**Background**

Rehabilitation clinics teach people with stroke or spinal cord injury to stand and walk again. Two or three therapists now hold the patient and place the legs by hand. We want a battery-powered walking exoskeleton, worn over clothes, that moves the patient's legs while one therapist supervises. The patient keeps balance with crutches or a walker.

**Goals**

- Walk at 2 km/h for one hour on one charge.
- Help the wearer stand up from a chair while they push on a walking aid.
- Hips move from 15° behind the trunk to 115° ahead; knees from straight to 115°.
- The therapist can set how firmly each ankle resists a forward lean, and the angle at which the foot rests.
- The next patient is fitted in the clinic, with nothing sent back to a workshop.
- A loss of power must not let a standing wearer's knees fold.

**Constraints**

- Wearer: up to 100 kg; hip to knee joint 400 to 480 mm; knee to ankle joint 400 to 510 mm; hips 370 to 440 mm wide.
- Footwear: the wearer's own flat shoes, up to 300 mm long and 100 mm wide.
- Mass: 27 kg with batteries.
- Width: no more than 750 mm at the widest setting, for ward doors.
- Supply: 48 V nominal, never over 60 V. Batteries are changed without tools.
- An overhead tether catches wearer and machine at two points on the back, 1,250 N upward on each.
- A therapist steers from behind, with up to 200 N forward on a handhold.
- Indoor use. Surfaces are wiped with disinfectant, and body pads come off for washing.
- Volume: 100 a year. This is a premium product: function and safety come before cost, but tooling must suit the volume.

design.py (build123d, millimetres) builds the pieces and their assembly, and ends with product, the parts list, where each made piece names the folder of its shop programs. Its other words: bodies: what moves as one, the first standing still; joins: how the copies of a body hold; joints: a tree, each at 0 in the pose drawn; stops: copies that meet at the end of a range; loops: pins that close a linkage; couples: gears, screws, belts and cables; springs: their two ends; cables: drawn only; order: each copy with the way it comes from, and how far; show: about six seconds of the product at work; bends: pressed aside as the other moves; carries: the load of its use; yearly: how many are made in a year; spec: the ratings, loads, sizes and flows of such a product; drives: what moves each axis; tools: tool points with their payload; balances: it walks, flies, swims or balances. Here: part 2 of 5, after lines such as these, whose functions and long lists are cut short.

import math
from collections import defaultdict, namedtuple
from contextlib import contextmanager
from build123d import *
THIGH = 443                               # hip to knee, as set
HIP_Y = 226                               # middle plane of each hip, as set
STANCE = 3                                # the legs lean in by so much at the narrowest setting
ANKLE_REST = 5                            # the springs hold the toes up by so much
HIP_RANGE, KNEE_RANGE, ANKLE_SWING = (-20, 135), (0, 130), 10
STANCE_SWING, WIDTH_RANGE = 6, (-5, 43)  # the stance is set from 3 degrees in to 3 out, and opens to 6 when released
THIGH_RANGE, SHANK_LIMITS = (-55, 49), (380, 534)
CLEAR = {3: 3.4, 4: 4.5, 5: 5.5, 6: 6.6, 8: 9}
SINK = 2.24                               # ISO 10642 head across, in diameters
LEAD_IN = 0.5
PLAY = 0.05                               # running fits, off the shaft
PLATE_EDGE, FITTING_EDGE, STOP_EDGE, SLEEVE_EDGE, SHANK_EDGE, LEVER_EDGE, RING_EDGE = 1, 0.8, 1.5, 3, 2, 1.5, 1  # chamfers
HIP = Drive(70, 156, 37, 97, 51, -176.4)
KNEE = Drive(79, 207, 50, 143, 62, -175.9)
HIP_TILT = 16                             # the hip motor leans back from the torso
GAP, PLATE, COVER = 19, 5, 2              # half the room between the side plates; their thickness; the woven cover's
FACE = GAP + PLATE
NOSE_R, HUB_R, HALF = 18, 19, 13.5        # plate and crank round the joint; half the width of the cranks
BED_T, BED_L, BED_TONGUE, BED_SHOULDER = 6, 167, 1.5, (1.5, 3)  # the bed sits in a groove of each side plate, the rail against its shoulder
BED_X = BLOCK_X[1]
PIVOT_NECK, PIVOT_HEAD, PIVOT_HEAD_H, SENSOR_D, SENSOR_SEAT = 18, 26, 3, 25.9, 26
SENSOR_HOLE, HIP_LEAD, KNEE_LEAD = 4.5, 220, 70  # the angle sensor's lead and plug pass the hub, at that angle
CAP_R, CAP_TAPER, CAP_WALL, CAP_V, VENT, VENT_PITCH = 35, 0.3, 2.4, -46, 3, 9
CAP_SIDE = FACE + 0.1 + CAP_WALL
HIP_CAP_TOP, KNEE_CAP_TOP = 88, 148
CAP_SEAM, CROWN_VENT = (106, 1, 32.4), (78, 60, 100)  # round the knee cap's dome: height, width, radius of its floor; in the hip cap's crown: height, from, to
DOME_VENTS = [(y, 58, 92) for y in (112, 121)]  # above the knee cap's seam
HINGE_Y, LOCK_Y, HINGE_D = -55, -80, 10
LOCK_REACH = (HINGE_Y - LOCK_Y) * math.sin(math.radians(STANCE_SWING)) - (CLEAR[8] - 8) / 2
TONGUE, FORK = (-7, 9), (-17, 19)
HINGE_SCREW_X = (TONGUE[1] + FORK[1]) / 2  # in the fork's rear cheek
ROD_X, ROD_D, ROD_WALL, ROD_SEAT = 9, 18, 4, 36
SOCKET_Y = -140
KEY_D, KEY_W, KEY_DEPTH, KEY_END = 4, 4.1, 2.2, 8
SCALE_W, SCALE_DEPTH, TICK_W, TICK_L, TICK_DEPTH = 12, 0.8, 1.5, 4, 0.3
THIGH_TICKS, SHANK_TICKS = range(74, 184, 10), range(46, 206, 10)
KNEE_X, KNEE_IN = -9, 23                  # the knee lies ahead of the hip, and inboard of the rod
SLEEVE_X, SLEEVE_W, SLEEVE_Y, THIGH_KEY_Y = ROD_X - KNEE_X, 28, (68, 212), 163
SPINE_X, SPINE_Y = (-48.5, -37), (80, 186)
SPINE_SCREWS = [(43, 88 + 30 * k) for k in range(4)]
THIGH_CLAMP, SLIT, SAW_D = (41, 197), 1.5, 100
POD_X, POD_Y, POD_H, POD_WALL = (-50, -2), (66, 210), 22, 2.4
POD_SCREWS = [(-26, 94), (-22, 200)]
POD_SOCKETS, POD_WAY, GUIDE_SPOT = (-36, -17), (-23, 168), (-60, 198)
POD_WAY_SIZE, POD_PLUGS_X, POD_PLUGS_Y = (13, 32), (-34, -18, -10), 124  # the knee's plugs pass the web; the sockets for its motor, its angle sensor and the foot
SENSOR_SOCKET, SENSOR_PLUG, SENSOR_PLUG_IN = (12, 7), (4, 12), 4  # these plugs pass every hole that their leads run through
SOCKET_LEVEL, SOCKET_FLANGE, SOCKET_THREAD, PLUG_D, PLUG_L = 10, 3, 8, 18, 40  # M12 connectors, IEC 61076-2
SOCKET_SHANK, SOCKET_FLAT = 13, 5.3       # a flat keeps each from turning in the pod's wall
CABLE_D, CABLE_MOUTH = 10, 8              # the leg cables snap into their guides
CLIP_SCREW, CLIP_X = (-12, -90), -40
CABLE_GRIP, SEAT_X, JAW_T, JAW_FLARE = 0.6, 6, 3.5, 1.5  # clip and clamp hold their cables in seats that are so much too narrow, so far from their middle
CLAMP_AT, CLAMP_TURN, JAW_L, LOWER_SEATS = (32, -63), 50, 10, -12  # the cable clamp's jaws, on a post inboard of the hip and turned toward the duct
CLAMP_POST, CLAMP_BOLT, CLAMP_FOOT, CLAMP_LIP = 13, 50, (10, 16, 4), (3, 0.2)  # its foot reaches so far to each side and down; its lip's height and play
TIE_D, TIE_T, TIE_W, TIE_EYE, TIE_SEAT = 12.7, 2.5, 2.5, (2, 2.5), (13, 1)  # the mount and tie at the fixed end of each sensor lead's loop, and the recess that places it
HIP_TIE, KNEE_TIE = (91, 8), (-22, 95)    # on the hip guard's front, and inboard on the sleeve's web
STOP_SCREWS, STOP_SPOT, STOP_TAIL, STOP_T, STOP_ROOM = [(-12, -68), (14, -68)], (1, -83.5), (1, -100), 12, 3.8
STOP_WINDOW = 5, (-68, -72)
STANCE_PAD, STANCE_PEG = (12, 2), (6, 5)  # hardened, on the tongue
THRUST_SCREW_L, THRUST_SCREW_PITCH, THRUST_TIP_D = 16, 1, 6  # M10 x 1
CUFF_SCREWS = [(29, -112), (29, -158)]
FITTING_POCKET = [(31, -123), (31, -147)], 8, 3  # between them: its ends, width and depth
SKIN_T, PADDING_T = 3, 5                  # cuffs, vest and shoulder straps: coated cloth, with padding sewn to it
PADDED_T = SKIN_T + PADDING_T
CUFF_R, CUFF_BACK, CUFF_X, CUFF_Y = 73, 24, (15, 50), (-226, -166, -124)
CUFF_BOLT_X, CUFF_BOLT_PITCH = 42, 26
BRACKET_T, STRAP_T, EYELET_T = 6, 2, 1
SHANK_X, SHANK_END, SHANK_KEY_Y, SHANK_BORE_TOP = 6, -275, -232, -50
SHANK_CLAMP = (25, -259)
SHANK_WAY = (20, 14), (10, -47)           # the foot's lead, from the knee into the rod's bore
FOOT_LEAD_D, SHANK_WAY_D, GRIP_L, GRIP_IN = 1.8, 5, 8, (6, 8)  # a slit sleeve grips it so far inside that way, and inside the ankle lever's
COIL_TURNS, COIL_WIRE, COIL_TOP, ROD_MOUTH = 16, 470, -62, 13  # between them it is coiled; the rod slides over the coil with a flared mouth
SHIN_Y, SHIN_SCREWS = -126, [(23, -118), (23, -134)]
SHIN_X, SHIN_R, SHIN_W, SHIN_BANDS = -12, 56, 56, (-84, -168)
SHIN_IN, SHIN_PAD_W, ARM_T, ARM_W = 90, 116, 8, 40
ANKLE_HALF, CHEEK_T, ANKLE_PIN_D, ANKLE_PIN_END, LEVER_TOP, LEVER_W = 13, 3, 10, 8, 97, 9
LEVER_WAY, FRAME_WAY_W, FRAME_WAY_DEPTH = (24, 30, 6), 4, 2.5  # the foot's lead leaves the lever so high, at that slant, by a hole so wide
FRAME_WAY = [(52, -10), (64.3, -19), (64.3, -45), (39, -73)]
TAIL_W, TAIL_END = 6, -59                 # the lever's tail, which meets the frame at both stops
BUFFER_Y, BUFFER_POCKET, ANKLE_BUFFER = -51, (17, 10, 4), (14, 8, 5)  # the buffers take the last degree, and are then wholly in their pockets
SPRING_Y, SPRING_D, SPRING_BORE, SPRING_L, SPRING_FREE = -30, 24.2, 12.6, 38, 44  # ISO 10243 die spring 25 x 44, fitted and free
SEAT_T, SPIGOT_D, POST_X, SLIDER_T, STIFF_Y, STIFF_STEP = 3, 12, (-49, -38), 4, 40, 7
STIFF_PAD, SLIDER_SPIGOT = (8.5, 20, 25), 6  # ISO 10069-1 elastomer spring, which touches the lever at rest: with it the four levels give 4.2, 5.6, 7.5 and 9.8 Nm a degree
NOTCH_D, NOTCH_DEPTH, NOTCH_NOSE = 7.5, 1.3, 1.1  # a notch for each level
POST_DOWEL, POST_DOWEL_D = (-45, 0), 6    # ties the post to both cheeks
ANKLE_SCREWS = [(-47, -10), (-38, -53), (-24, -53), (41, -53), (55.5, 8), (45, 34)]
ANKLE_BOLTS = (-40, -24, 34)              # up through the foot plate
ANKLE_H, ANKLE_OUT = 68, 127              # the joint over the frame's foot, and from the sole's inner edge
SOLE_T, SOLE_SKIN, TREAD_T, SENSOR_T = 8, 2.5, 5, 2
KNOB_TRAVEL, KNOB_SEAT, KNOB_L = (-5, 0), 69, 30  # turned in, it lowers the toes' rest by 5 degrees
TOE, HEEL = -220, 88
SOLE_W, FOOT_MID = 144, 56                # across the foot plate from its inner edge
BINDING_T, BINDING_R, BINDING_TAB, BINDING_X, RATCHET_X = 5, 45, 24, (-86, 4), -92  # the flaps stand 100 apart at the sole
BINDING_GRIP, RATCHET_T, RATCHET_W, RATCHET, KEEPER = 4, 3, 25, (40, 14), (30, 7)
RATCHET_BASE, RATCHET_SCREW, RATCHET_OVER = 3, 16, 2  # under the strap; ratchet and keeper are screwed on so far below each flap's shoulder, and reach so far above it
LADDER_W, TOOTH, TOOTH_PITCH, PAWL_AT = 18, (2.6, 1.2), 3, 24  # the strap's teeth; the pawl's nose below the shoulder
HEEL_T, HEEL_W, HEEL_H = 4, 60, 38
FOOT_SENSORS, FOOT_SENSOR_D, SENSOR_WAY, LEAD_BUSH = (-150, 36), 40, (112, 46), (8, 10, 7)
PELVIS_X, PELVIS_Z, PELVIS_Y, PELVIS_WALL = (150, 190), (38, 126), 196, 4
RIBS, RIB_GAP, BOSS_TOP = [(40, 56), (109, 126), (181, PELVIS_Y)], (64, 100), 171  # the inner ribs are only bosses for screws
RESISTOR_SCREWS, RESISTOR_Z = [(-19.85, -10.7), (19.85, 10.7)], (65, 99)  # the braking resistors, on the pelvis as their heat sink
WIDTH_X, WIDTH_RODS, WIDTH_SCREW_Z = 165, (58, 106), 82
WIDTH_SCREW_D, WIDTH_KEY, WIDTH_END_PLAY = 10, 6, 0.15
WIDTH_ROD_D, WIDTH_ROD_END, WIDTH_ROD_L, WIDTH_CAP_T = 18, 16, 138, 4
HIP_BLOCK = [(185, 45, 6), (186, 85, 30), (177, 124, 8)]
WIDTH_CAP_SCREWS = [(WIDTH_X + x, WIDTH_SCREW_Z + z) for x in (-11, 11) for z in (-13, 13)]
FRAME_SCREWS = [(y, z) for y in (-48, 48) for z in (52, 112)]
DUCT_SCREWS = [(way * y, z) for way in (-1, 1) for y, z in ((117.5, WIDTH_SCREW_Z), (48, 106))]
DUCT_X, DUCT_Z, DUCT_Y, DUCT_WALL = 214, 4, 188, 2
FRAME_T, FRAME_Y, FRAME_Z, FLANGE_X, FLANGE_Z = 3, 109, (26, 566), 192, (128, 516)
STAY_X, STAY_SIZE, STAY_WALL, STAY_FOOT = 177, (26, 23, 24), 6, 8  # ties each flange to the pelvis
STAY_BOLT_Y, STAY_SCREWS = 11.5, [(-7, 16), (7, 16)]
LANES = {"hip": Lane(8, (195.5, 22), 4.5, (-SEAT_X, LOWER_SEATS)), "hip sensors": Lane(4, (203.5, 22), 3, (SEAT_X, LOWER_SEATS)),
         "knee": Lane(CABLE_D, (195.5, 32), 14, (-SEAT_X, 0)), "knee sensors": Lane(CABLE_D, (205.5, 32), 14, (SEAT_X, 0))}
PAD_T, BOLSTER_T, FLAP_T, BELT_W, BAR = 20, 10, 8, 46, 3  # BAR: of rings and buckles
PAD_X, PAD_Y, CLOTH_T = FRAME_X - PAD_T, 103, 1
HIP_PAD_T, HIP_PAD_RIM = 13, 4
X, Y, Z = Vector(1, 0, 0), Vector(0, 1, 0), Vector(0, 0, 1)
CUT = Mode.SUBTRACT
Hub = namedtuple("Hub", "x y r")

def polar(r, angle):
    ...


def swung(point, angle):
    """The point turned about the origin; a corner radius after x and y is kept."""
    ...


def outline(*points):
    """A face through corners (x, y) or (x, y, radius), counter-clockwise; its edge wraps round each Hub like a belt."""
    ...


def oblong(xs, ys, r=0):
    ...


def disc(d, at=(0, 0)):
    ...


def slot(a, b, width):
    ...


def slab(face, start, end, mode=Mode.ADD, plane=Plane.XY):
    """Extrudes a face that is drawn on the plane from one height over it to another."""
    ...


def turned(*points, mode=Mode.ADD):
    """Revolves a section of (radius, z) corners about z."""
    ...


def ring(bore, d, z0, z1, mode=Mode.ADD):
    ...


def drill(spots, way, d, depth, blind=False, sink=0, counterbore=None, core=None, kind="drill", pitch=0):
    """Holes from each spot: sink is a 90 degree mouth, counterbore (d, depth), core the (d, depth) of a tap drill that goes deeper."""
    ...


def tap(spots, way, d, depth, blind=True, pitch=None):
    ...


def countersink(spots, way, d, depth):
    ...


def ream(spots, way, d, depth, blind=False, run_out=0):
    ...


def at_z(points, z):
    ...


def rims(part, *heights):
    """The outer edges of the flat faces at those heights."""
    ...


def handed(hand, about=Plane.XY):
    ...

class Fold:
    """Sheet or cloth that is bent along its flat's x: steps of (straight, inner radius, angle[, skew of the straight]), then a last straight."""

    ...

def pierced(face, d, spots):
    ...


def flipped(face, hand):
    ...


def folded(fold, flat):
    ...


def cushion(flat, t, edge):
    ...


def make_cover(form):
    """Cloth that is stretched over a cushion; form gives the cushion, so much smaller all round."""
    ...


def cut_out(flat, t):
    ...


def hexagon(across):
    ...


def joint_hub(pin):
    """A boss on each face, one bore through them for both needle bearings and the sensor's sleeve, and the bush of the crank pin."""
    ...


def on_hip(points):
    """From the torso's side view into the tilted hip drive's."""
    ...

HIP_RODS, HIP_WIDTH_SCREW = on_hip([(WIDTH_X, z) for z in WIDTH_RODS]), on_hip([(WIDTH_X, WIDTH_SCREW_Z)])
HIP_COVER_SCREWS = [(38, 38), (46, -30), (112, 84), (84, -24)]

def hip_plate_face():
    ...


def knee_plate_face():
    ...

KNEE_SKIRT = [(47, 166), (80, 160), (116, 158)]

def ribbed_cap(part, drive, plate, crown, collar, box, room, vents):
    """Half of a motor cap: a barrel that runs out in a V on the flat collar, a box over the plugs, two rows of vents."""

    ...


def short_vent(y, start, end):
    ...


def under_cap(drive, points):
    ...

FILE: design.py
def make_knee_cap(hand):
    a, b, c = under_cap(KNEE, KNEE_SKIRT)
    collar = outline((*a, 2), (*b, 80), (c[0] + 2.6, c[1], 2), (c[0] + 2.6, 3, 4), (-36, 3, 4), (-36, -14, 4))
    with BuildPart() as p:
        ribbed_cap(p, KNEE, knee_plate_face(), [(CAP_R - CAP_TAPER, 100, 120), (24, KNEE_CAP_TOP, 15), (0, KNEE_CAP_TOP, 0)], collar, oblong((30, 48), (c[1], 18), 4), oblong((31, 45), (-44, 15), 2), range(100, -18, -VENT_PITCH))
        slab(oblong((-40, -28), (-20, 14)), -8, 8, CUT)
        seam, wide, floor = CAP_SEAM
        revolve(oblong((floor, CAP_R), (seam, seam + wide)), Axis.Y, mode=CUT)
        for vent in DOME_VENTS:
            short_vent(*vent)
        handed(hand)
    return p.part


# ---------------------------------------------------------------- thigh

HIP_PIN = polar(HIP.crank, 180 - HIP_TILT + HIP_RANGE[0] - HIP.start - 90)
KNEE_PIN = polar(KNEE.crank, 90 + KNEE.start)


def make_hip_crank():
    (front, rear), end = (TONGUE[0] + PLAY, TONGUE[1] - PLAY), LOCK_Y - 10
    with BuildPart() as p:
        slab(outline(Hub(0, 0, HUB_R), (-16, -38, 3), (front, -38, 3.5), (front, end, 4), (rear, end, 4), (rear, -38, 3.5), (18, -38, 3), (20, -14, 12), Hub(*HIP_PIN, 10)), -HALF, HALF)
        joint_hub(HIP_PIN)
        ream([(front, HINGE_Y, 0)], X, HINGE_D + PLAY, rear - front)  # the only hole in this section, and on its neutral axis
        tap([(front, LOCK_Y, 0)], X, 8, rear - front, blind=False)
        for way in (-1, 1):
            ream([(*STOP_SPOT, way * HALF)], Z * -way, STANCE_PEG[0], STANCE_PEG[1] + 1, blind=True, run_out=1)
        drill([(*polar(HUB_R + 7, HIP_LEAD), 0)], Vector(polar(-1, HIP_LEAD)), SENSOR_HOLE, 16)  # the angle sensor's lead
    return p.part


def rod_socket(x, mouth, way, screw_y):
    """A reamed seat for a leg rod, and the dog-point screw that pins it from the front."""
    ream([(x, mouth, 0)], Y * way, ROD_D, ROD_SEAT, blind=True)
    tap([(x - SLEEVE_W / 2, screw_y, 0)], X, 6, 8, blind=False)


def make_thigh_fitting():
    top, floor, front, (ends, wide, deep) = HINGE_Y + 13, LOCK_Y - 13, ROD_X - SLEEVE_W / 2, FITTING_POCKET
    with BuildPart() as p:
        slab(outline((FORK[0], top, 3), (FORK[0], -94, 20), (front, -114, 20), (front, SOCKET_Y, 2), (22.5, SOCKET_Y, 3.5), (22.5, -172, 3), (40, -172, 8), (40, -100, 4), (FORK[1], -100, 4), (FORK[1], top, 3),
                     (TONGUE[1], top, 1), (TONGUE[1], floor, 3.5), (TONGUE[0], floor, 3.5), (TONGUE[0], top, 1)), -HALF, HALF)
        chamfer(rims(p, HALF, -HALF), FITTING_EDGE)
        ream([(FORK[0], HINGE_Y, 0)], X, HINGE_D, FORK[1] - FORK[0])
        tap([(HINGE_SCREW_X, HINGE_Y, HALF)], -Z, 4, HALF - HINGE_D / 2 + 1, blind=False)
        slab(slot((LOCK_Y, -LOCK_REACH), (LOCK_Y, LOCK_REACH), CLEAR[8]), FORK[0], TONGUE[0], CUT, Plane.YZ)
        rod_socket(ROD_X, SOCKET_Y, 1, SOCKET_Y + ROD_SEAT / 2)
        for way in (-1, 1):
            slab(slot(*ends, wide), way * HALF, way * (HALF - deep), CUT)
            tap(at_z(CUFF_SCREWS, way * HALF), Z * -way, 5, 8)
            tap(at_z([STOP_TAIL], way * HALF), Z * -way, 5, 9.3)
            tap(at_z(STOP_SCREWS, way * HALF), Z * -way, 4, 9.2)
            tap(at_z([CLIP_SCREW], way * HALF), Z * -way, 3, 7)
    return p.part


def make_stance_stop():
    """Bridges the fork on its outboard side; its screw bears on the pad on the crank's tongue and keeps the leg from swinging in, and its floor is the narrowest setting."""
    x, top, end, half = STOP_SPOT[0], HINGE_Y - 7, LOCK_Y - 32, (FORK[1] - FORK[0]) / 2
    with BuildPart() as p:
        slab(outline((x - half, top, 3), (x - half, LOCK_Y, 40), (x - 8, end, 7), (x + 8, end, 7), (x + half, LOCK_Y, 40), (x + half, top, 3)), 0, STOP_T)
        chamfer(rims(p, STOP_T), STOP_EDGE)
        slab(oblong((TONGUE[0] - 0.5, TONGUE[1] + 0.5), (LOCK_Y - 13, top + 5), 3.5), 0, STOP_ROOM, CUT)
        slab(slot(*[(x, y) for y in STOP_WINDOW[1]], STOP_WINDOW[0]), 0, STOP_T, CUT)
        tap([(*STOP_SPOT, STOP_T)], -Z, 10, STOP_T, blind=False, pitch=THRUST_SCREW_PITCH)
        drill(at_z(STOP_SCREWS, STOP_T), -Z, CLEAR[4], STOP_T)
        countersink([(*STOP_TAIL, STOP_T)], -Z, 5, STOP_T)
    return p.part


def make_stance_pad():
    (head, high), (peg, deep) = STANCE_PAD, STANCE_PEG
    r = peg / 2 - 0.02
    with BuildPart() as p:
        turned((0, -deep), (r - 0.3, -deep), (r, 0.3 - deep), (r, 0, LEAD_IN), (head / 2, 0), (head / 2, high), (0, high))
    return p.part


def leg_rod(length, key, ticks, mouth=0):
    """A tube along x from its fixed end: a keyway whose ends are the stops, a flat with the scale, a hole for the dog point."""
    r = (ROD_D - PLAY) / 2
    with BuildPart() as p:
        slab(disc(2 * r), 0, length, plane=Plane.YZ)
        slab(disc(ROD_D - 2 * ROD_WALL), 0, length, CUT, Plane.YZ)
        slab(slot((key[0], 0), (key[1], 0), KEY_W), -r, KEY_DEPTH - r, CUT)
        slab(slot((ticks[0], 0), (ticks[-1], 0), SCALE_W), r - SCALE_DEPTH, r, CUT)
        for x in ticks:
            slab(slot((x, -TICK_L / 2), (x, TICK_L / 2), TICK_W), r - SCALE_DEPTH - TICK_DEPTH, r, CUT)
        drill([(ROD_SEAT / 2, 0, r)], -Z, KEY_W, ROD_WALL + 1)
        if mouth:
            drill([(length, 0, 0)], -X, ROD_D - 2 * ROD_WALL, ROD_WALL, sink=mouth)
    return p.part


THIGH_KEY = [THIGH + SOCKET_Y + ROD_SEAT - THIGH_KEY_Y + travel for travel in THIGH_RANGE]
SHANK_KEY = [length - LEVER_TOP + ROD_SEAT + SHANK_KEY_Y for length in SHANK_LIMITS]


def make_thigh_rod():
    return leg_rod(THIGH_KEY[1] + KEY_END, THIGH_KEY, THIGH_TICKS)


def make_shank_rod():
    return leg_rod(SHANK_KEY[1] + KEY_END, SHANK_KEY, SHANK_TICKS, ROD_MOUTH)


def clamp_saw(x, end, way):
    """Where the slitting saw stands: it breaks 3 mm into the bore at x, just inside the sleeve's end."""
    return x + ROD_D / 2 - 3 + SAW_D / 2, end + way * 6


def rod_clamp(x, z, end, way, screw, half):
    slab(disc(SAW_D, clamp_saw(x, end, way)), z - SLIT / 2, z + SLIT / 2, CUT)
    drill([(*screw, z + half)], -Z, CLEAR[6], half, counterbore=(11, half - 7))
    tap([(*screw, z)], -Z, 6, half, blind=False)


WEB_Z = (KNEE_IN - SLEEVE_W / 2, FACE + COVER)
POD_BASE = CAP_SIDE + 0.1
SOCKET_Z = POD_BASE + SOCKET_LEVEL
POD_ROOF = POD_BASE + POD_H - POD_WALL - 1
POD_WAY_ENDS = [(POD_WAY[0], POD_WAY[1] + way * (POD_WAY_SIZE[1] - POD_WAY_SIZE[0]) / 2) for way in (-1, 1)]


def make_thigh_sleeve(hand):
    (low, top), front, rear = SLEEVE_Y, SLEEVE_X - SLEEVE_W / 2, SLEEVE_X + SLEEVE_W / 2
    web, back = SPINE_X[1] + 1.5, [(rear, low + 4, 6), (rear, 178, 6), (52, 182, 4), (52, top, 4)]
    with BuildPart() as p:
        slab(outline((front, low - 6, 4), *back, (front, top, 4)), WEB_Z[0], KNEE_IN + SLEEVE_W / 2)
        chamfer(rims(p, KNEE_IN + SLEEVE_W / 2), SLEEVE_EDGE)
        slab(outline((front, low - 6, 4), *back, (web, top, 6), (web, SPINE_Y[0], 6)), *WEB_Z)
        slab(outline((front, low - 6, 4), *back, (web, top, 6), (web, SPINE_Y[1], 5.5), (SPINE_X[0], SPINE_Y[1]), (SPINE_X[0], SPINE_Y[0]), (web, SPINE_Y[0], 20)), WEB_Z[0], GAP)
        slab(oblong(SPINE_X, SPINE_Y), -GAP, GAP)
        slab(oblong((-30, -2), (104, 188), 6), WEB_Z[0] + 4, WEB_Z[1], CUT)  # room for the plugs
        slab(slot(*POD_WAY_ENDS, POD_WAY_SIZE[0]), WEB_Z[0], WEB_Z[0] + 4, CUT)
        slab(disc(TIE_SEAT[0], KNEE_TIE), WEB_Z[0], WEB_Z[0] + TIE_SEAT[1], CUT)
        ream([(SLEEVE_X, top, KNEE_IN)], -Y, ROD_D, top - low + 10)
        rod_clamp(SLEEVE_X, KNEE_IN, top, -1, THIGH_CLAMP, SLEEVE_W / 2)
        tap([(rear, THIGH_KEY_Y, KNEE_IN)], -X, 6, 8, blind=False)
        tap(at_z(POD_SCREWS, WEB_Z[1]), -Z, 3, 8)
        for way in (-1, 1):
            tap([(-x, y, way * GAP) for x, y in SPINE_SCREWS], Z * -way, 4, 8.5)
        handed(hand)
    return p.part


def socket_shank(play=0):
    r, flat = 6 + play, SOCKET_FLAT + play
    return disc(2 * r).intersect(oblong((-r, r), (-flat, flat))).faces()[0]


def make_knee_pod(hand):
    """Covers the knee's plugs; its ear, which is open underneath, guides the leg cables into their loop."""
    base, (x0, x1), (y0, y1), (gx, gy) = POD_BASE, POD_X, POD_Y, GUIDE_SPOT

    def shape(wall):
        low = 2 if wall else 7.5
        return outline((x0 + wall + 1, y0 + wall, low), (x1 - wall - 1, y0 + wall, low), (x1 - wall, 130, 300), (x1 - wall - 3, y1 - wall, 9 - wall), (x0 + wall + 3, y1 - wall, 9 - wall), (x0 + wall, 130, 300))

    with BuildPart() as p:
        slab(shape(0), base, base + POD_H)
        fillet(rims(p, base + POD_H), 7)
        slab(oblong((gx - 8, x0 + 8), (gy - 14, gy + 14), 4), base + 1.5, base + 2 * CABLE_D + 7)
        slab(disc(2 * CAP_R + 0.6, (-KNEE.screw, 0)), -gy - 15, -gy + 15, CUT, Plane.XZ)
        slab(shape(POD_WALL + 1), base, POD_ROOF, CUT)
        slab(slot((gx, base + 9), (gx, base + 9 + CABLE_D), CABLE_D + 1.5), -gy - 15, -gy + 15, CUT, Plane.XZ)
        slab(oblong((gx - CABLE_MOUTH / 2, gx + CABLE_MOUTH / 2), (gy - 15, gy + 15)), base, base + 9, CUT)
        for x, y in POD_SCREWS:
            slab(disc(10, (x, y)), WEB_Z[1], base + POD_H - 2)
        drill(at_z(POD_SCREWS, base + POD_H), -Z, CLEAR[3], POD_H + 1, counterbore=(6.5, base + POD_H - WEB_Z[1] - 4))
        for x in POD_SOCKETS:
            slab(Pos(x, SOCKET_Z) * socket_shank(0.15), -y0 - 5, 1 - y0, CUT, Plane.XZ)
        handed(hand)
    return p.part


def make_leg_socket():
    with BuildPart() as p:
        ring(0, 12, -SOCKET_FLANGE - SOCKET_THREAD, 0)
        ring(0, 14, -SOCKET_FLANGE, 0)
        slab(socket_shank(), 0, SOCKET_SHANK)
    return p.part


def make_sensor_socket():
    """It takes a plug at each end."""
    length, size = SENSOR_SOCKET
    with BuildPart() as p:
        slab(oblong((-length / 2, length / 2), (-size / 2, size / 2), 0.5), 0, size)
        for way in (-1, 1):
            drill([(way * length / 2, 0, size / 2)], X * -way, SENSOR_PLUG[0] + PLAY, SENSOR_PLUG_IN)
    return p.part


def make_leg_plug():
    """A coupling nut and a moulded grip."""
    r = PLUG_D / 2
    with BuildPart() as p:
        turned((6, 0), (r, 0), (r, 12), (r - 1, 12), (r - 1, 26), (CABLE_D / 2 + 1, PLUG_L), (0, PLUG_L), (0, SOCKET_THREAD), (6, SOCKET_THREAD))
    return p.part


JAW_REACH, JAW_HALF = SEAT_X + CABLE_D / 2 + JAW_FLARE, CABLE_D / 2 + JAW_T


def cable_seat(d, x, y):
    """It squeezes its cable, which snaps in by a flared mouth on the side away from the middle."""
    throat, lip, end = d * CABLE_MOUTH / CABLE_D / 2, JAW_REACH - JAW_FLARE, JAW_REACH + 0.1
    mouth = outline((SEAT_X, -throat), (lip, -throat), (end, -throat - JAW_FLARE), (end, throat + JAW_FLARE), (lip, throat), (SEAT_X, throat))
    return Pos(0, y) * Rot(0, 0, 180 * (x < 0)) * mouth.fuse(disc(d - CABLE_GRIP, (SEAT_X, 0))).clean().faces()[0]


def make_cable_clip():
    """Grips both leg cables on the thigh: the hip's loop ends above it, and the loop for the thigh's length begins below."""
    x, jaws = CLIP_SCREW[0], Pos(CLIP_X, HALF) * Rot(0, 0, 90)
    with BuildPart() as p:
        slab(jaws * oblong((-JAW_REACH, JAW_REACH), (-JAW_HALF, JAW_HALF), 2.5), -4, 4, plane=Plane.XZ)
        slab(outline((CLIP_X, HALF - 5), (FORK[0] - 0.1, HALF - 5), (FORK[0] - 0.1, HALF), (x + 4, HALF), (x + 4, HALF + 3, 1), (CLIP_X, HALF + 3)), -4, 4, plane=Plane.XZ)
        for way in (-1, 1):
            slab(jaws * cable_seat(CABLE_D, way * SEAT_X, 0), -4, 4, CUT, Plane.XZ)
        drill([(x, 0, HALF + 3)], -Z, CLEAR[3], 3)
    return p.part


CLAMP_SCREW = swung(HIP_COVER_SCREWS[2], -HIP_TILT)  # on the inboard plate, which has no cover

CLAMP_HEAD = FACE + CLAMP_BOLT - (PLATE - 1)  # its screw runs through the post
CLAMP_JAWS = Pos(CLAMP_SCREW[0], *CLAMP_AT) * Rot(0, CLAMP_TURN - 90, 0)  # the cables run along its z, from the duct toward the hip's front


def make_cable_clamp(hand):
    """Grips all four cables on the hip housing, between their loop in the duct and the hip's loop; its lip lies in the side plate's corner and keeps it from turning."""
    (x, y), (side, down, thick), (lip, play), r = CLAMP_SCREW, CLAMP_FOOT, CLAMP_LIP, CLAMP_POST / 2
    top, bottom, end = y - CLAMP_AT[0], LOWER_SEATS - JAW_HALF, CLAMP_AT[1] - JAW_L
    plate = Rot(0, 0, -HIP_TILT) * Face(hip_plate_face().outer_wire().offset_2d(play))
    with BuildPart() as p:
        slab(oblong((x - side, x + side), (y - down, y + side), 3), -FACE - thick, lip - FACE)
        slab(plate, -FACE, lip - FACE, CUT)
        slab(disc(CLAMP_POST, CLAMP_SCREW), end, -FACE)
        slab(outline((-JAW_REACH, bottom, 2.5), (JAW_REACH, bottom, 2.5), (JAW_REACH, JAW_HALF, 2.5), (r / 3, top), (-r / 3, top), (-JAW_REACH, JAW_HALF, 2.5)), -JAW_L / 2, JAW_L / 2, plane=Plane(CLAMP_JAWS))
        for lane in LANES.values():
            slab(cable_seat(lane.d, *lane.seat), -JAW_L / 2, JAW_L / 2, CUT, Plane(CLAMP_JAWS))
        drill([(x, y, end)], Z, CLEAR[3], -end - FACE, counterbore=(6.5, -end - CLAMP_HEAD))
        handed(hand)
    return p.part


def make_lead_tie():
    """A cable tie on its self-adhesive mount; the leads run along x."""
    apart, wide = TIE_EYE
    eye = [(way * apart / 2, TIE_T + wide / 2) for way in (-1, 1)]
    with BuildPart() as p:
        slab(slot(*eye, wide + 2), -TIE_W / 2, TIE_W / 2, plane=Plane.YZ)
        slab(slot(*eye, wide), -TIE_W / 2, TIE_W / 2, CUT, Plane.YZ)
        slab(disc(TIE_D), 0, TIE_T)
    return p.part


# The cuff is wound up on an empty frame: one end lies inside its front, and it lets out to a girth of 670
CUFF_SIDE, CUFF_CORNER = CUFF_X[1] - CUFF_X[0], CUFF_R - (PADDED_T + CUFF_BACK) / 2
CUFF = Fold(SKIN_T, [(6, CUFF_R - PADDED_T - SKIN_T - 0.2, 170), (CUFF_SIDE, CUFF_CORNER - SKIN_T, 90), (CUFF_BACK - 0.2, CUFF_CORNER - SKIN_T, 90), (CUFF_SIDE, CUFF_R - SKIN_T, 175)], 6)
CUFF_LINING = CUFF.layer(PADDING_T)
STRAP_STEP = Vector(CUFF_SIDE, CUFF_CORNER + CUFF_BACK - 0.2 - CUFF_R)  # from the middle of the front bend to that of the next
STRAP_DROP = math.degrees(math.asin((CUFF_R - CUFF_CORNER) / STRAP_STEP.length) - math.atan2(STRAP_STEP.Y, STRAP_STEP.X))
CUFF_STRAP = Fold(STRAP_T, [(3, CUFF_R, 150 + STRAP_DROP), (math.sqrt(STRAP_STEP.length ** 2 - (CUFF_R - CUFF_CORNER) ** 2), CUFF_CORNER, 45 - STRAP_DROP)], 3)
CUFF_PIPING = Fold(STRAP_T, [(3, CUFF_R, 140)], 3)
CUFF_BRACKET = Fold(BRACKET_T, [(CUFF_SIDE, CUFF_CORNER, 90)], CUFF_BACK)
BRACKET_Y = sum(y for _, y in CUFF_SCREWS) / 2
BRACKET_HOLES = [(x - CUFF_X[0], y - BRACKET_Y) for x, y in CUFF_SCREWS]


def cuff_bolts():
    """On which straight of the cuff, and where in its flat."""
    return [(3, CUFF.end(2) + CUFF_X[1] - CUFF_BOLT_X, BRACKET_Y + way * CUFF_BOLT_PITCH / 2) for way in (-1, 1)] + [(2, CUFF.start(2) - CUFF_BACK / 2, BRACKET_Y)]


def thigh_cuff_flat(layer, hand):
    (low, front, rear), inner, back, side, end = CUFF_Y, CUFF.start(1), CUFF.end(1), CUFF.end(2), CUFF.length
    corners = [(0, low, 4), (inner + 50, low, 30), (back + 8, low + 50, 30), (side - 40, low + 50, 30), (side + 8, low, 30), (end, low, 4),
               (end, front, 4), (side + 110, front, 80), (side + 30, rear + 14, 20), (side, rear + 14, 40), (side - 40, rear + 4, 60), (inner + 80, rear + 4, 120), (inner - 30, front, 120), (0, front, 4)]
    face = outline(*[CUFF.onto(layer, corner) for corner in corners])
    return flipped(pierced(face, 7.1 if layer is CUFF else 14, [CUFF.onto(layer, (x, y, 0))[:2] for _, x, y in cuff_bolts()]), hand)


def cuff_strap_flat():
    return oblong((0, CUFF_STRAP.length), (-23, 23), 2)


def cuff_bracket_flat():
    end = CUFF_BRACKET.length
    return outline((-4, -34, 5), (CUFF_SIDE + 20, -34, 60), (end, -16, 8), (end, 16, 8), (CUFF_SIDE + 20, 34, 60), (-4, 34, 5))


def make_thigh_cuff(layer, hand):
    return folded(layer, thigh_cuff_flat(layer, hand))


def make_cuff_strap():
    return folded(CUFF_STRAP, cuff_strap_flat())


def make_cuff_bracket():
    with BuildPart() as p:
        add(folded(CUFF_BRACKET, cuff_bracket_flat()))
        countersink(at_z(BRACKET_HOLES, BRACKET_T), -Z, 5, BRACKET_T)
        tap([(CUFF_BOLT_X - CUFF_X[0], way * CUFF_BOLT_PITCH / 2, 0) for way in (-1, 1)], Z, 5, BRACKET_T, blind=False)
        tap([CUFF_BRACKET.spot(1, CUFF_BRACKET.end(0) + CUFF_BACK / 2).position], Plane(CUFF_BRACKET.places[1]).z_dir, 5, BRACKET_T, blind=False)
    return p.part


def thigh_pad_flat():
    return outline((CUFF_X[0] + 2, -200, 5), (CUFF_X[1], -200, 5), (CUFF_X[1] + 4, -150, 8), Hub(-2, -72, 14), (-4, -118, 8), (CUFF_X[0] + 2, -140, 20))


def make_thigh_pad():
    return cut_out(thigh_pad_flat(), PADDING_T)


def hip_pad_flat(inset):
    face = outline(Hub(-4, -6, 24 - inset), Hub(46, -20, 39 - inset), Hub(60, 4, 30 - inset), Hub(30, 0, 38 - inset))
    return face if inset else pierced(face, PIVOT_HEAD + 2, [(0, 0)])


def make_hip_pad_base():
    return cut_out(hip_pad_flat(0), PADDING_T)


def make_hip_pad():
    return cut_out(hip_pad_flat(HIP_PAD_RIM + CLOTH_T), HIP_PAD_T - CLOTH_T)


def hip_pad_form(inset, hand):
    return cushion(flipped(hip_pad_flat(HIP_PAD_RIM + inset), hand), HIP_PAD_T - inset, 6 - inset)


def make_hip_pad_cover(hand):
    return make_cover(lambda inset: hip_pad_form(inset, hand))


# ---------------------------------------------------------------- shank

SHANK_DOWN = (Vector(SHANK_WAY[1]) - Vector(SHANK_WAY[0])).normalized()


def make_shank_link():
    front, rear, end = SHANK_X - SLEEVE_W / 2, SHANK_X + SLEEVE_W / 2, SHANK_END
    with BuildPart() as p:
        slab(outline(Hub(0, 0, HUB_R + 1), Hub(*KNEE_PIN, 11), (-62, -22, 50), (-36, -58, 50), (front, -66, 12), (front, end, 3), (34, end, 4), (34, end + 28, 4), (rear, end + 31, 6),
                     (rear, -215, 40), (31, -150, 40), (31, -56, 6), (22, -46, 8), (22.5, 8, 4)), -HALF, HALF)
        chamfer(rims(p, HALF, -HALF), SHANK_EDGE)
        joint_hub(KNEE_PIN)
        ream([(SHANK_X, end, 0)], Y, ROD_D, SHANK_BORE_TOP - end, blind=True)
        rod_clamp(SHANK_X, 0, end, 1, SHANK_CLAMP, HALF)
        tap([(rear, SHANK_KEY_Y, 0)], -X, 6, 8, blind=False)
        for way in (-1, 1):
            tap(at_z(SHIN_SCREWS, way * HALF), Z * -way, 5, 9)
        drill([(*SHANK_WAY[0], 0)], SHANK_DOWN, SHANK_WAY_D, math.dist(*SHANK_WAY) + 4)
        drill([(*polar(HUB_R + 4, KNEE_LEAD), 0)], Vector(polar(-1, KNEE_LEAD)), SENSOR_HOLE, 14)  # the angle sensor's lead
    return p.part


ARM_START, ARM_SWEEP, ARM_R = 31, 80, SHIN_IN - HALF - ARM_T
SHIN_ARM = Fold(ARM_T, [(ARM_START - SHIN_X, ARM_R, ARM_SWEEP)], 32)
ARM_HOLES = [(ARM_START - x, y - SHIN_Y) for x, y in SHIN_SCREWS]
SHELL_SCREWS = [(20, -6), (20, 6)]  # from the end of the arm's bend
SHIN_BAND = Fold(SKIN_T, [(9, SHIN_R + PADDING_T, 335)], 9)
SHIN_LINING = SHIN_BAND.layer(PADDING_T)
SHIN_STRAP = Fold(STRAP_T, [(3, SHIN_R + PADDED_T, 345)], 3)
SHIN_PIPING = Fold(STRAP_T, [(9, SHIN_R + PADDED_T, 335)], 9)
SHELL_T, SHELL_SWEEP = 3, 100
SHIN_PAD = Fold(6, [(7, SHIN_R - SHELL_T - 6, SHELL_SWEEP - 16)], 7)


def shin_arm_flat():
    return oblong((0, SHIN_ARM.length), (-ARM_W / 2, ARM_W / 2), 5)


def make_shin_arm():
    with BuildPart() as p:
        add(folded(SHIN_ARM, shin_arm_flat()))
        countersink(at_z(ARM_HOLES, ARM_T), -Z, 5, ARM_T)
        drill([SHIN_ARM.spot(1, SHIN_ARM.end(0) + x, y).position for x, y in SHELL_SCREWS], Plane(SHIN_ARM.places[1]).z_dir, CLEAR[4], ARM_T)
    return p.part


def make_shin_shell():
    """About the shin's axis z, with its boss toward +x."""
    half = (SHIN_BANDS[0] - SHIN_BANDS[1]) / 2 + 20
    with BuildPart() as p:
        revolve(Rot(0, 0, -SHELL_SWEEP / 2) * Plane.XZ.location * oblong((SHIN_R - SHELL_T, SHIN_R), (-half, half), 1), Axis.Z, SHELL_SWEEP)
        slab(outline((54, 2), (ARM_R, 2, 2), (ARM_R, 28, 2), (47, 28)), -12, 12)
        slab(disc(2 * (SHIN_R - SHELL_T)), -half, half, CUT)
        drill([(ARM_R, x, z) for x, z in SHELL_SCREWS], -X, 5, 9)
    return p.part


def band_flat(fold, width):
    return oblong((0, fold.length), (-width / 2, width / 2), min(fold.start(0) - 1, width / 4, 6))


def make_band(fold, width):
    return folded(fold, band_flat(fold, width))


# ---------------------------------------------------------------- ankle and foot

BOX = [(-52, -ANKLE_H, 1), (52, -ANKLE_H, 3), (68, -50, 4), (77, -38, 4), (45, 50, 4), (-28, 50, 4), (-52, 22, 6)]  # square to the sole
SPRING_ENDS = [way * (TAIL_W + SPRING_L) for way in (-1, 1)]
SEAT_STOP_L = 2 * (SPRING_FREE - SPRING_L) + 0.5  # without it and the knob, there is room for both springs at their free length
LEVER_EXIT = Vector(polar(1, LEVER_WAY[1] - 90))
LEVER_BEND = Vector(0, LEVER_WAY[0] + LEVER_W / math.tan(math.radians(LEVER_WAY[1])))
STIFF_LEVELS = [STIFF_Y - k * STIFF_STEP for k in range(4)]
STIFF_SLOT = (STIFF_LEVELS[-1] + 0.25, STIFF_Y - 0.25)


def on_foot(points):
    return [swung(p, ANKLE_REST) for p in points]


def on_frame(points):
    return [swung(p, -ANKLE_REST) for p in points]


def buffer_face(length, width):
    return slot(*[(way * (length - width) / 2, BUFFER_Y) for way in (-1, 1)], width)


def tail_plane(way):
    """The floor of the buffer's pocket on that side of the tail."""
    return Plane((way * (TAIL_W - BUFFER_POCKET[2]), 0, 0), x_dir=Z * -way, z_dir=X * way)


def make_ankle_lever():
    half, w = ANKLE_HALF - 0.2, SLEEVE_W / 2
    side = [(TAIL_W, TAIL_END, 2), (TAIL_W, -15.5, 5), (12, -7, 10), (12, 2, 6), (LEVER_W, 7, 4), (LEVER_W, 54, 6), (w, 62, 6), (w, LEVER_TOP, 3)]
    with BuildPart() as p:
        slab(outline(*side, *[(-x, y, r) for x, y, r in side[::-1]]), -half, half)
        chamfer(rims(p, half, -half), LEVER_EDGE)
        ream([(0, 0, half)], -Z, ANKLE_PIN_D + 2, 2 * half)
        ream([(-TAIL_W, SPRING_Y, 0)], X, SPIGOT_D, 2 * TAIL_W)
        for way in (-1, 1):
            slab(buffer_face(*BUFFER_POCKET[:2]), 0, BUFFER_POCKET[2], CUT, tail_plane(way))
        rod_socket(0, LEVER_TOP, -1, LEVER_TOP - ROD_SEAT / 2)
        drill([(0, LEVER_TOP, 0)], -Y, 8, LEVER_TOP - LEVER_BEND.Y + 1, blind=True)
        drill([LEVER_BEND + LEVER_EXIT * 25], -LEVER_EXIT, LEVER_WAY[2], 25, blind=True)
    return p.part


def ankle_buffer_flat():
    return buffer_face(*ANKLE_BUFFER[:2])


def make_ankle_buffer():
    return cut_out(ankle_buffer_flat(), ANKLE_BUFFER[2])


def make_ankle_pin():
    """Its shoulders keep it between the cheeks."""
    r, end, half, out = ANKLE_PIN_D / 2, ANKLE_PIN_END / 2 - 0.015, ANKLE_HALF - PLAY, ANKLE_HALF + CHEEK_T
    section = [(r, half - 0.3), (r - 0.3, half), (end, half), (end, out - 0.3), (end - 0.3, out), (0, out)]
    with BuildPart() as p:
        turned(*[(x, -z) for x, z in section[::-1]], *section)
    return p.part


def make_ankle_frame():
    floor, front, wall = SPRING_Y - 15, SPRING_ENDS[0], SPRING_ENDS[1] + SEAT_T + SEAT_STOP_L
    toe, heel, _, _, top, _, _ = on_frame(BOX)
    flank = lambda way, y: swung((way * TAIL_W, y), way * ANKLE_SWING)
    mouth = lambda way: (flank(way, 0)[0] - way * (floor - flank(way, 0)[1]) * math.tan(math.radians(ANKLE_SWING)), floor)
    with BuildPart() as p:
        slab(outline(toe, heel, (KNOB_SEAT, -51, 4), (KNOB_SEAT, SPRING_Y + 9, 4), top, (20, 47, 2), (20, 40, 2), (36, 29, 6), (50, 3, 10), (wall, -15, 6), (wall, floor, 3.2),
                     mouth(1), (*flank(1, TAIL_END - 4), 3.2), (*flank(-1, TAIL_END - 4), 3.2), mouth(-1), (front, floor, 3.2), (front, -16, 4), (POST_X[1], -8, 4),
                     (POST_X[1], STIFF_Y + 11, 1), (POST_X[0], STIFF_Y + 11, 2), (POST_X[0], 10, 8), (*on_frame([(BOX[0][0], 0)])[0], 4)), -ANKLE_HALF, ANKLE_HALF)
        slab(slot(*[(y, 0) for y in STIFF_SLOT], CLEAR[5]), *POST_X, CUT, Plane.YZ)
        for y in STIFF_LEVELS:
            slab(disc(NOTCH_D, (y, 0)), POST_X[0], POST_X[0] + NOTCH_DEPTH, CUT, Plane.YZ)
        ream([(front - 13, SPRING_Y, 0)], X, SPIGOT_D, 13)
        ream([(*POST_DOWEL, ANKLE_HALF)], -Z, POST_DOWEL_D, 2 * ANKLE_HALF)
        tap([(KNOB_SEAT, SPRING_Y, 0)], -X, 8, KNOB_SEAT - wall, blind=False)
        tap(at_z(on_frame([(x, -ANKLE_H) for x in ANKLE_BOLTS]), 0), Vector(polar(1, 90 - ANKLE_REST)), 6, 11.5)
        for way in (-1, 1):
            tap(at_z(ANKLE_SCREWS, way * ANKLE_HALF), Z * -way, 3, 8)
            for a, b in zip(FRAME_WAY, FRAME_WAY[1:]):
                slab(slot(a, b, FRAME_WAY_W), way * ANKLE_HALF, way * (ANKLE_HALF - FRAME_WAY_DEPTH), CUT)
    return p.part


def ankle_cheek_flat(hand):
    return flipped(outline(*[(x, max(y, 0.3 - ANKLE_H), r) for x, y, r in BOX]), hand)


def make_ankle_cheek(hand):
    with BuildPart() as p:
        slab(ankle_cheek_flat(hand), 0, CHEEK_T)
        drill([(0, 0, 0)], Z, ANKLE_PIN_END, CHEEK_T, kind="ream")
        drill([(x, hand * y, 0) for x, y in on_foot([POST_DOWEL])], Z, POST_DOWEL_D, CHEEK_T, kind="ream")
        countersink([(x, hand * y, 0) for x, y in on_foot(ANKLE_SCREWS)], Z, 3, CHEEK_T)
    return p.part


def sole_edge(grow=0):
    """The sole from the ankle round the heel and the toe, with x across from its inner edge and y to the rear."""
    return [(SOLE_W + grow, 56 + grow, 12), (FOOT_MID + 42 + grow, HEEL + grow, 26), (FOOT_MID - 40 - grow, HEEL + grow, 26), (2 - grow, -10, 200), (-2 - grow, -150, 200), (8 - grow, TOE - grow, 40), (96 + grow, TOE - grow + 4, 50),
            (118 + grow, -150, 150), (114 + grow, -98, 40), (SOLE_W + grow, -58 - grow, 24)]


BINDING_SIDE = [(BINDING_TAB, BINDING_T, 95), (58, BINDING_R, 76)]
BINDING = Fold(BINDING_T, BINDING_SIDE, 3)  # one of the two flaps that close over the instep
BINDING_OFF = -(BINDING.places[1] * Pos(BINDING.start(1), 0, BINDING_T + BINDING_R)).position.X  # its tab's end, from the middle of the foot
BINDING_SCREWS = [(12, y) for y in (BINDING_X[0] + 18, BINDING_X[1] - 18)]  # from a tab's end
RATCHET_ARC = 170
RATCHET_LIFT = RATCHET_BASE / (1 - polar(1, RATCHET_ARC)[0])  # its arch is so much wider than the flaps', to enter the ratchet above its base
RATCHET_STRAP = Fold(RATCHET_T, [(26, BINDING_R + BINDING_T + RATCHET_LIFT, RATCHET_ARC)], 56)  # its tail lets the flaps out for a larger shoe
HEEL_STOP = Fold(HEEL_T, [(24, HEEL_T, 90)], HEEL_H, brake=True)
HEEL_START, HEEL_SCREWS = HEEL - 33, [(9, -18), (9, 18)]
SOLE_SCREWS = [(FOOT_MID + way * (BINDING_OFF + x), y) for way in (-1, 1) for x, y in BINDING_SCREWS] + [(FOOT_MID + y, HEEL_START + x) for x, y in HEEL_SCREWS]
SEAT_FROM = ANKLE_OUT - ANKLE_HALF - CHEEK_T - 1  # from here outward the plate is bevelled, so that it lies flat under the leaning leg
ANKLE_SEAT = Pos(SEAT_FROM, 0, SOLE_T) * Rot(0, STANCE, 0) * Pos(ANKLE_OUT - SEAT_FROM, 0, 0)
BOLT_SUNK = 6.3                           # the ankle's bolts, under the seat
SOLE_POCKETS = [[(16, -208), (52, -208), (52, -176), (10, -176)], [(57, -208), (88, -205), (100, -176), (57, -176)], [(9, -171), (31, -171), (31, -128), (7, -128)], [(81, -171), (103, -171), (108, -132), (81, -132)],
                [(7, -123), (40, -123), (48, -78), (8, -78)], [(8, -59), (58, -59), (64, -23), (9, -23)], [(9, -5), (66, -5), (66, 11), (11, 11)], [(11, 16), (31, 16), (31, 56), (17, 56)],
                [(81, 16), (100, 16), (100, 56), (81, 56)]]  # from below, clear of the sensors and of the hole for their lead


def make_foot_plate(hand):
    up = Plane(ANKLE_SEAT).z_dir
    with BuildPart() as p:
        slab(outline(*sole_edge()), 0, SOLE_T)
        for corners in SOLE_POCKETS:
            slab(outline(*[(x, y, 6.5) for x, y in corners]), 0, SOLE_T - SOLE_SKIN, CUT)
        split(bisect_by=Plane(ANKLE_SEAT), keep=Keep.BOTTOM)
        drill([(ANKLE_SEAT * Pos(0, y, -BOLT_SUNK - 1.3)).position for y in ANKLE_BOLTS], up, CLEAR[6], SOLE_T, sink=SINK * 6 + 2.6)
        drill([(*SENSOR_WAY, 0)], Z, LEAD_BUSH[1], SOLE_T)
        tap(at_z(SOLE_SCREWS, SOLE_T), -Z, 4, SOLE_T, blind=False)
        handed(hand, Plane.XZ)
    return p.part


def tread_flat():
    return outline(*sole_edge(1.5))


def make_tread():
    return cut_out(tread_flat(), TREAD_T - SENSOR_T)


def midsole_flat():  # nests for the toe and heel sensors and a way for their lead
    toe, heel = [(FOOT_MID, y) for y in FOOT_SENSORS]
    return pierced(tread_flat(), FOOT_SENSOR_D + 1, [toe, heel]).cut(slot(toe, heel, 4), slot(heel, SENSOR_WAY, 5)).faces()[0]


def make_midsole():
    return cut_out(midsole_flat(), SENSOR_T)


def binding_flat(hand):
    (front, rear), end = BINDING_X, BINDING.length
    low, high = BINDING.end(0) + 4, BINDING.start(1)
    face = outline((0, front, 4), (low, front, 10), (low + 22, front - 4, 12), (low + 34, front - 22, 14), (high + 4, front - 26, 20), (high + 26, front - 42, 40), (end, front - 42, 2),
                   (end, rear - 62, 2), (high + 40, rear - 62, 50), (high, rear - 36, 120), (low, rear, 10), (0, rear, 4))
    return flipped(pierced(face, 6.1, [*BINDING_SCREWS, (high - RATCHET_SCREW, RATCHET_X)]), hand)


def make_binding(hand):
    return folded(BINDING, binding_flat(hand))


def heel_stop_flat():
    foot, end, half = HEEL_STOP.end(0), HEEL_STOP.length, HEEL_W / 2
    face = outline((0, -half, 4), (foot + 4, -half, 20), (end, 3 - half, 8), (end, half - 3, 8), (foot + 4, half, 20), (0, half, 4))
    return pierced(face.cut(oblong((foot + 8, end - 9), (13 - half, half - 13), 4)).faces()[0], CLEAR[4], HEEL_SCREWS)


def make_heel_stop():
    return folded(HEEL_STOP, heel_stop_flat())


def spring_ends(way, bend):
    """On the lever's tail and on the frame, with the ankle so far from its rest."""
    return [Rot(0, 0, turn) * Plane((x, SPRING_Y, 0), x_dir=Z, z_dir=X * way).location for x, turn in ((way * TAIL_W, bend), (SPRING_ENDS[way > 0], 0))]


def make_ankle_spring(way, bend):
    """From its seat in the frame to the lever's tail."""
    tail, seat = spring_ends(way, bend)
    with BuildPart() as p:
        for d, mode in ((SPRING_D, Mode.ADD), (SPRING_BORE + 0.1 * bend, CUT)):
            loft([seat.inverse() * tail * disc(d), disc(d)], ruled=True, mode=mode)
    return p.part


def make_spring_seat():
    """The springs press it on the knob's tip, which lies in its pocket."""
    r, end, pocket = SPIGOT_D / 2, SEAT_T + 6, CLEAR[8] / 2
    with BuildPart() as p:
        turned((0, SEAT_T), (pocket, SEAT_T), (pocket, 0), (11, 0), (12, 1), (12, SEAT_T), (r, SEAT_T), (r, end - LEAD_IN), (r - LEAD_IN, end), (0, end))
    return p.part


def make_seat_stop():
    """Slipped over the knob's shank once the springs are wound up; it ends the knob's outward travel."""
    half, gap = ANKLE_HALF - 0.3, CLEAR[8] / 2
    with BuildPart() as p:
        slab(oblong((-half, half), (-10, 10), 2), 0, SEAT_STOP_L)
        slab(slot((0, 0), (2 * half, 0), 2 * gap), 0, SEAT_STOP_L, CUT)
    return p.part


def make_stiffness_slider():
    half, top = ANKLE_HALF - 0.2, SLIDER_T + SLIDER_SPIGOT
    with BuildPart() as p:
        slab(oblong((-half, half), (-10.5, 10.5), 2), 0, SLIDER_T)
        slab(disc(STIFF_PAD[0] - 0.1), SLIDER_T, top)
        tap([(0, 0, top)], -Z, 5, top, blind=False)
    return p.part


def make_stiffness_pad(bend):
    """From the slider to the lever's face, with the ankle so far from its rest."""
    bore, d, length = STIFF_PAD
    with BuildPart() as p:
        ring(bore, d, 0, length)
        if bend:
            split(bisect_by=Plane((Plane((POST_X[1] + SLIDER_T, STIFF_Y, 0), x_dir=Z, z_dir=X).location.inverse() * Rot(0, 0, bend) * Plane.YZ.offset(-LEVER_W).location)), keep=Keep.BOTTOM)
    return p.part


def make_stiffness_ring():
    """A ring nut along x with a horn for the thumb: backed out of its notch, it slides the pad up or down the ankle lever."""
    with BuildPart() as p:
        slab(outline((0, -9, 2), (11, -14, 6), (21, -23, 1.5), Hub(16, 0, 15), (0, 9, 2)), -5, 5)
        chamfer(rims(p, 5, -5), RING_EDGE)
        slab(disc(19, (17, 0)), -5, 5, CUT)
        slab(disc(NOTCH_D - 0.2), -NOTCH_NOSE, 0, plane=Plane.YZ)
        tap([(-NOTCH_NOSE, 0, 0)], X, 5, 8.5 + NOTCH_NOSE, blind=False)
    return p.part


def make_ratchet_strap():
    """A ladder strap: the steep side of each tooth faces the keeper, so that the pawl holds it against the foot."""
    fold, (run, deep), (_, r, angle) = RATCHET_STRAP, TOOTH, RATCHET_STRAP.steps[0]
    first, pitch = TOOTH_PITCH - polar(RATCHET_LIFT, RATCHET_ARC)[1], TOOTH_PITCH / fold.bends[0][1]
    teeth = [fold.spot(1, fold.end(0) + first + k * TOOTH_PITCH) for k in range(16)] + [Pos(fold.start(0), 0) * fold.turn(r, angle, 1 - k * pitch) for k in range(16)]
    with BuildPart() as p:
        add(make_band(fold, RATCHET_W))
        for at in teeth:
            slab(outline((-run, -1), (0, -1), (0, deep), (-run, 0)), -LADDER_W / 2, LADDER_W / 2, CUT, Plane(at * Plane.XZ.location))
        drill([(fold.start(0) - RATCHET_SCREW, 0, 0)], Z, CLEAR[4], RATCHET_T)
    return p.part


def strap_bridge(part, length, height, floor, roof):
    """The body of ratchet or keeper, from a flap's shoulder downward; the strap runs between floor and roof."""
    half = RATCHET_W / 2 + 0.3
    slab(oblong((RATCHET_OVER - length, RATCHET_OVER), (-half - 3.2, half + 3.2), 3), 0, height)
    fillet(rims(part, height), 2)
    slab(oblong((-length, length), (-half, half)), floor, roof, CUT)
    drill([(-RATCHET_SCREW, 0, 0)], Z, 4, height)


def make_ratchet_buckle():
    """Its sprung pawl stands in the strap's teeth; the lever draws the strap on, and lifts the pawl when it is pulled right over."""
    nose, top, cheeks = 0.1 - PAWL_AT, RATCHET_BASE + RATCHET_T + 0.2, RATCHET_W / 2 + 1
    pawl, lever = Hub(-9, 10.5, 2.5), Hub(-31, 10.2, 3)
    with BuildPart() as p:
        strap_bridge(p, *RATCHET, RATCHET_BASE, RATCHET[1])
        slab(outline((nose, top - TOOTH[1]), (nose + TOOTH[0], top), pawl, (nose, top + 1.5)), 0.5 - LADDER_W / 2, LADDER_W / 2 - 0.5, plane=Plane.XZ)
        slab(outline(lever, Hub(-12, 16, 1.2)), 1 - RATCHET_W / 2, RATCHET_W / 2 - 1, plane=Plane.XZ)
        for x, z, _ in (pawl, lever):
            slab(disc(3, (x, z)), -cheeks, cheeks, plane=Plane.XZ)
    return p.part


def make_strap_keeper():
    """Its screw passes the flap and the hole in the strap's end."""
    with BuildPart() as p:
        strap_bridge(p, *KEEPER, 0, RATCHET_T)
    return p.part


def make_buckle(length, width, height, body):
    """A bar at each end for the webbing to go round, and the buckle's body between them."""
    half, inside = length / 2, (BAR + 0.5 - width / 2, width / 2 - BAR - 0.5)
    with BuildPart() as p:
        slab(oblong((-half, half), (-width / 2, width / 2), 3), 0, height)
        fillet(rims(p, height), min(height / 3, 2))
        for way in (-1, 1):
            slab(oblong((way * body / 2, way * (half - BAR)), inside), 0, height, CUT)
            slab(oblong((way * body / 2, way * (half + 1)), inside), BAR, height + 1, CUT)
    return p.part


def make_d_ring(half, depth, r, wide=4):
    with BuildPart() as p:
        for bar, mode in ((wide / 2, Mode.ADD), (-wide / 2, CUT)):
            slab(outline((-bar, -half - bar, 4 + bar), (depth + bar, -half - bar, r + bar), (depth + bar, half + bar, r + bar), (-bar, half + bar, 4 + bar)), 0, 3, mode)
        fillet(p.edges().filter_by(Plane.XY), 1)
    return p.part


# ---------------------------------------------------------------- pelvis

def make_hip_block():
    front = HIP.screw + BED_X + BED_T + 0.2
    with BuildPart() as p:
        slab(outline((front, 71.3, 1), *on_hip(HIP_BLOCK), (front, HIP.top - 1.3, 1)), -GAP, GAP)
        ream(at_z(HIP_RODS, GAP), -Z, WIDTH_ROD_END, 2 * GAP)
        drill(at_z(HIP_WIDTH_SCREW, GAP), -Z, WIDTH_SCREW_D + 0.1, 2 * GAP)
        tap(at_z(on_hip([(HIP_BLOCK[1][0], WIDTH_SCREW_Z)]), 0), Vector(polar(-1, HIP_TILT)), 5, HIP_BLOCK[1][0] - WIDTH_X - 4, blind=False)
        drill(at_z([(118, 89), (118, 109), (117, 129)], GAP), -Z, 18, 2 * GAP)  # for lightness
        drill(at_z(on_hip([(177, 72), (176, 93)]), GAP), -Z, 10, 2 * GAP)
    return p.part


def width_cap_flat():
    face = outline((144, 43, 3), *HIP_BLOCK, (144, HIP_BLOCK[-1][1], 3))
    return pierced(pierced(pierced(face, 14.4, [(WIDTH_X, WIDTH_SCREW_Z)]), CLEAR[5], [(WIDTH_X, z) for z in WIDTH_RODS]), CLEAR[3], WIDTH_CAP_SCREWS)


def make_width_cap():
    return cut_out(width_cap_flat(), WIDTH_CAP_T)


WIDTH_STOP = HIP_Y - FACE - (RIBS[1][1] + 3.5 - WIDTH_RANGE[0])  # from the rod's shoulder

def make_width_rod():
    r, end, top = (WIDTH_ROD_D - PLAY) / 2, WIDTH_ROD_END / 2 - 0.01, 2 * FACE - 0.3
    with BuildPart() as p:
        turned((0, -WIDTH_ROD_L), (r - 1, -WIDTH_ROD_L), (r, 1 - WIDTH_ROD_L), (r, 0), (end, 0), (end, top - LEAD_IN), (end - LEAD_IN, top), (0, top))
        drill([(0, 0, -WIDTH_ROD_L)], Z, 11, WIDTH_ROD_L - 10, blind=True)
        tap([(0, 0, top)], -Z, 5, 10)
        tap([(r, 0, -WIDTH_STOP)], -X, 4, 5, blind=False)
    return p.part


WIDTH_THREAD = (-FACE - 69, -FACE - 2)


def make_width_screw():
    r, tip, top = WIDTH_SCREW_D / 2, WIDTH_THREAD[0], FACE + WIDTH_CAP_T + 2
    with BuildPart() as p:
        turned((0, tip), (r - 1, tip), (r, tip + 1), (r, GAP), (9, GAP), (9, FACE - WIDTH_END_PLAY), (7, FACE - WIDTH_END_PLAY), (7, top - 0.8), (6.2, top), (0, top))
        drill([(0, 0, top)], -Z, WIDTH_KEY, WIDTH_KEY + 2, blind=True)
        slab(hexagon(WIDTH_KEY), top - WIDTH_KEY, top, CUT)
    return p.part


def make_pelvis():
    (x0, x1), (z0, z1) = PELVIS_X, PELVIS_Z
    walls = [(-RIBS[0][0], RIBS[0][0])] + [(way * a[1], way * b[0]) for a, b in zip(RIBS, RIBS[1:]) for way in (-1, 1)]
    with BuildPart() as p:
        slab(oblong((-PELVIS_Y, PELVIS_Y), PELVIS_Z, 3), x0, x1, plane=Plane.YZ)
        for ys in walls:
            slab(oblong(ys, (z0 + PELVIS_WALL, z1 - PELVIS_WALL), 8.5), x0 + PELVIS_WALL, x1, CUT, Plane.YZ)
        slab(oblong((-RIBS[1][0], RIBS[1][0]), (z0 + PELVIS_WALL, RIB_GAP[1]), 8.5), BOSS_TOP, x1, CUT, Plane.YZ)
        for way in (-1, 1):
            slab(oblong([way * y for y in RIBS[0]], RIB_GAP), x0 + PELVIS_WALL, x1, CUT, Plane.YZ)
            ream([(WIDTH_X, way * PELVIS_Y, z) for z in WIDTH_RODS], Y * -way, WIDTH_ROD_D, PELVIS_Y - RIBS[1][0] + 1)
            tap([(WIDTH_X, way * PELVIS_Y, WIDTH_SCREW_Z)], Y * -way, WIDTH_SCREW_D, PELVIS_Y - RIBS[2][0], blind=False)
        tap([(x0, y, z) for y, z in FRAME_SCREWS], X, 6, 15)
        tap([(x1, y, z) for y, z in DUCT_SCREWS], -X, 4, 9)
        tap([(x0, y, middle + z) for middle in RESISTOR_Z for y, z in RESISTOR_SCREWS], X, 3, PELVIS_WALL, blind=False)
        tap([(STAY_X, way * (FRAME_Y + STAY_BOLT_Y), z1) for way in (-1, 1)], -Z, 6, 10)
        drill([(x0, y, z) for y, z in CLINCH_NUTS], X, 10, PELVIS_WALL)  # room for the frame's clinch nuts
    return p.part


def make_resistor():
    with BuildPart() as p:
        slab(oblong((-25, 25), (-7.5, 7.5), 1), 0, 15.5)
        for x, y in RESISTOR_SCREWS:
            slab(oblong((x - 5, x + 5), (0, y + math.copysign(3.9, y)), 1), 0, 2.5)
        slab(disc(2.5, (0, 8)), -35, 35, plane=Plane.YZ)
        drill(at_z(RESISTOR_SCREWS, 0), Z, 3.2, 2.5)
    return p.part


DUCT_EXIT, DUCT_NOTCH = (112, DUCT_Y + 6), 12  # the cables' window, which runs so far round the corner


def make_pelvis_cover():
    """The cable duct behind and under the pelvis."""
    (x0, x1), (z0, z1), wall = PELVIS_X, PELVIS_Z, DUCT_WALL
    with BuildPart() as p:
        slab(outline((x0, DUCT_Z, 8), (DUCT_X, DUCT_Z, 32), (DUCT_X, z1, 20), (x0, z1, 8)), -DUCT_Y, DUCT_Y, plane=Plane.XZ)
        fillet(p.faces().filter_by(Plane.XZ).edges(), 5)
        slab(outline((x0 + wall, DUCT_Z + wall, 6), (DUCT_X - wall, DUCT_Z + wall, 30), (DUCT_X - wall, z1 - wall, 18), (x0 + wall, z1 - wall, 6)), wall + 0.5 - DUCT_Y, DUCT_Y - wall - 0.5, CUT, Plane.XZ)
        slab(oblong((x0 - 1, x1), (z0, z1 + 1)), -PELVIS_Y, PELVIS_Y, CUT, Plane.XZ)
        for spot in DUCT_SCREWS:
            slab(disc(13, spot), x1, DUCT_X - 1, plane=Plane.YZ)
        drill([(DUCT_X, y, z) for y, z in DUCT_SCREWS], -X, CLEAR[4], DUCT_X - x1, counterbore=(8.5, DUCT_X - x1 - 5))
        slab(oblong((x1 - 4, DUCT_X + 4), (-38, 38), 3), z1 - 14, z1 + 1, CUT)
        for way in (-1, 1):
            slab(oblong([way * y for y in DUCT_EXIT], (DUCT_Z + 7, z0 + 6), 5), x0 - 1, x0 + DUCT_NOTCH, CUT, Plane.YZ)
    return p.part
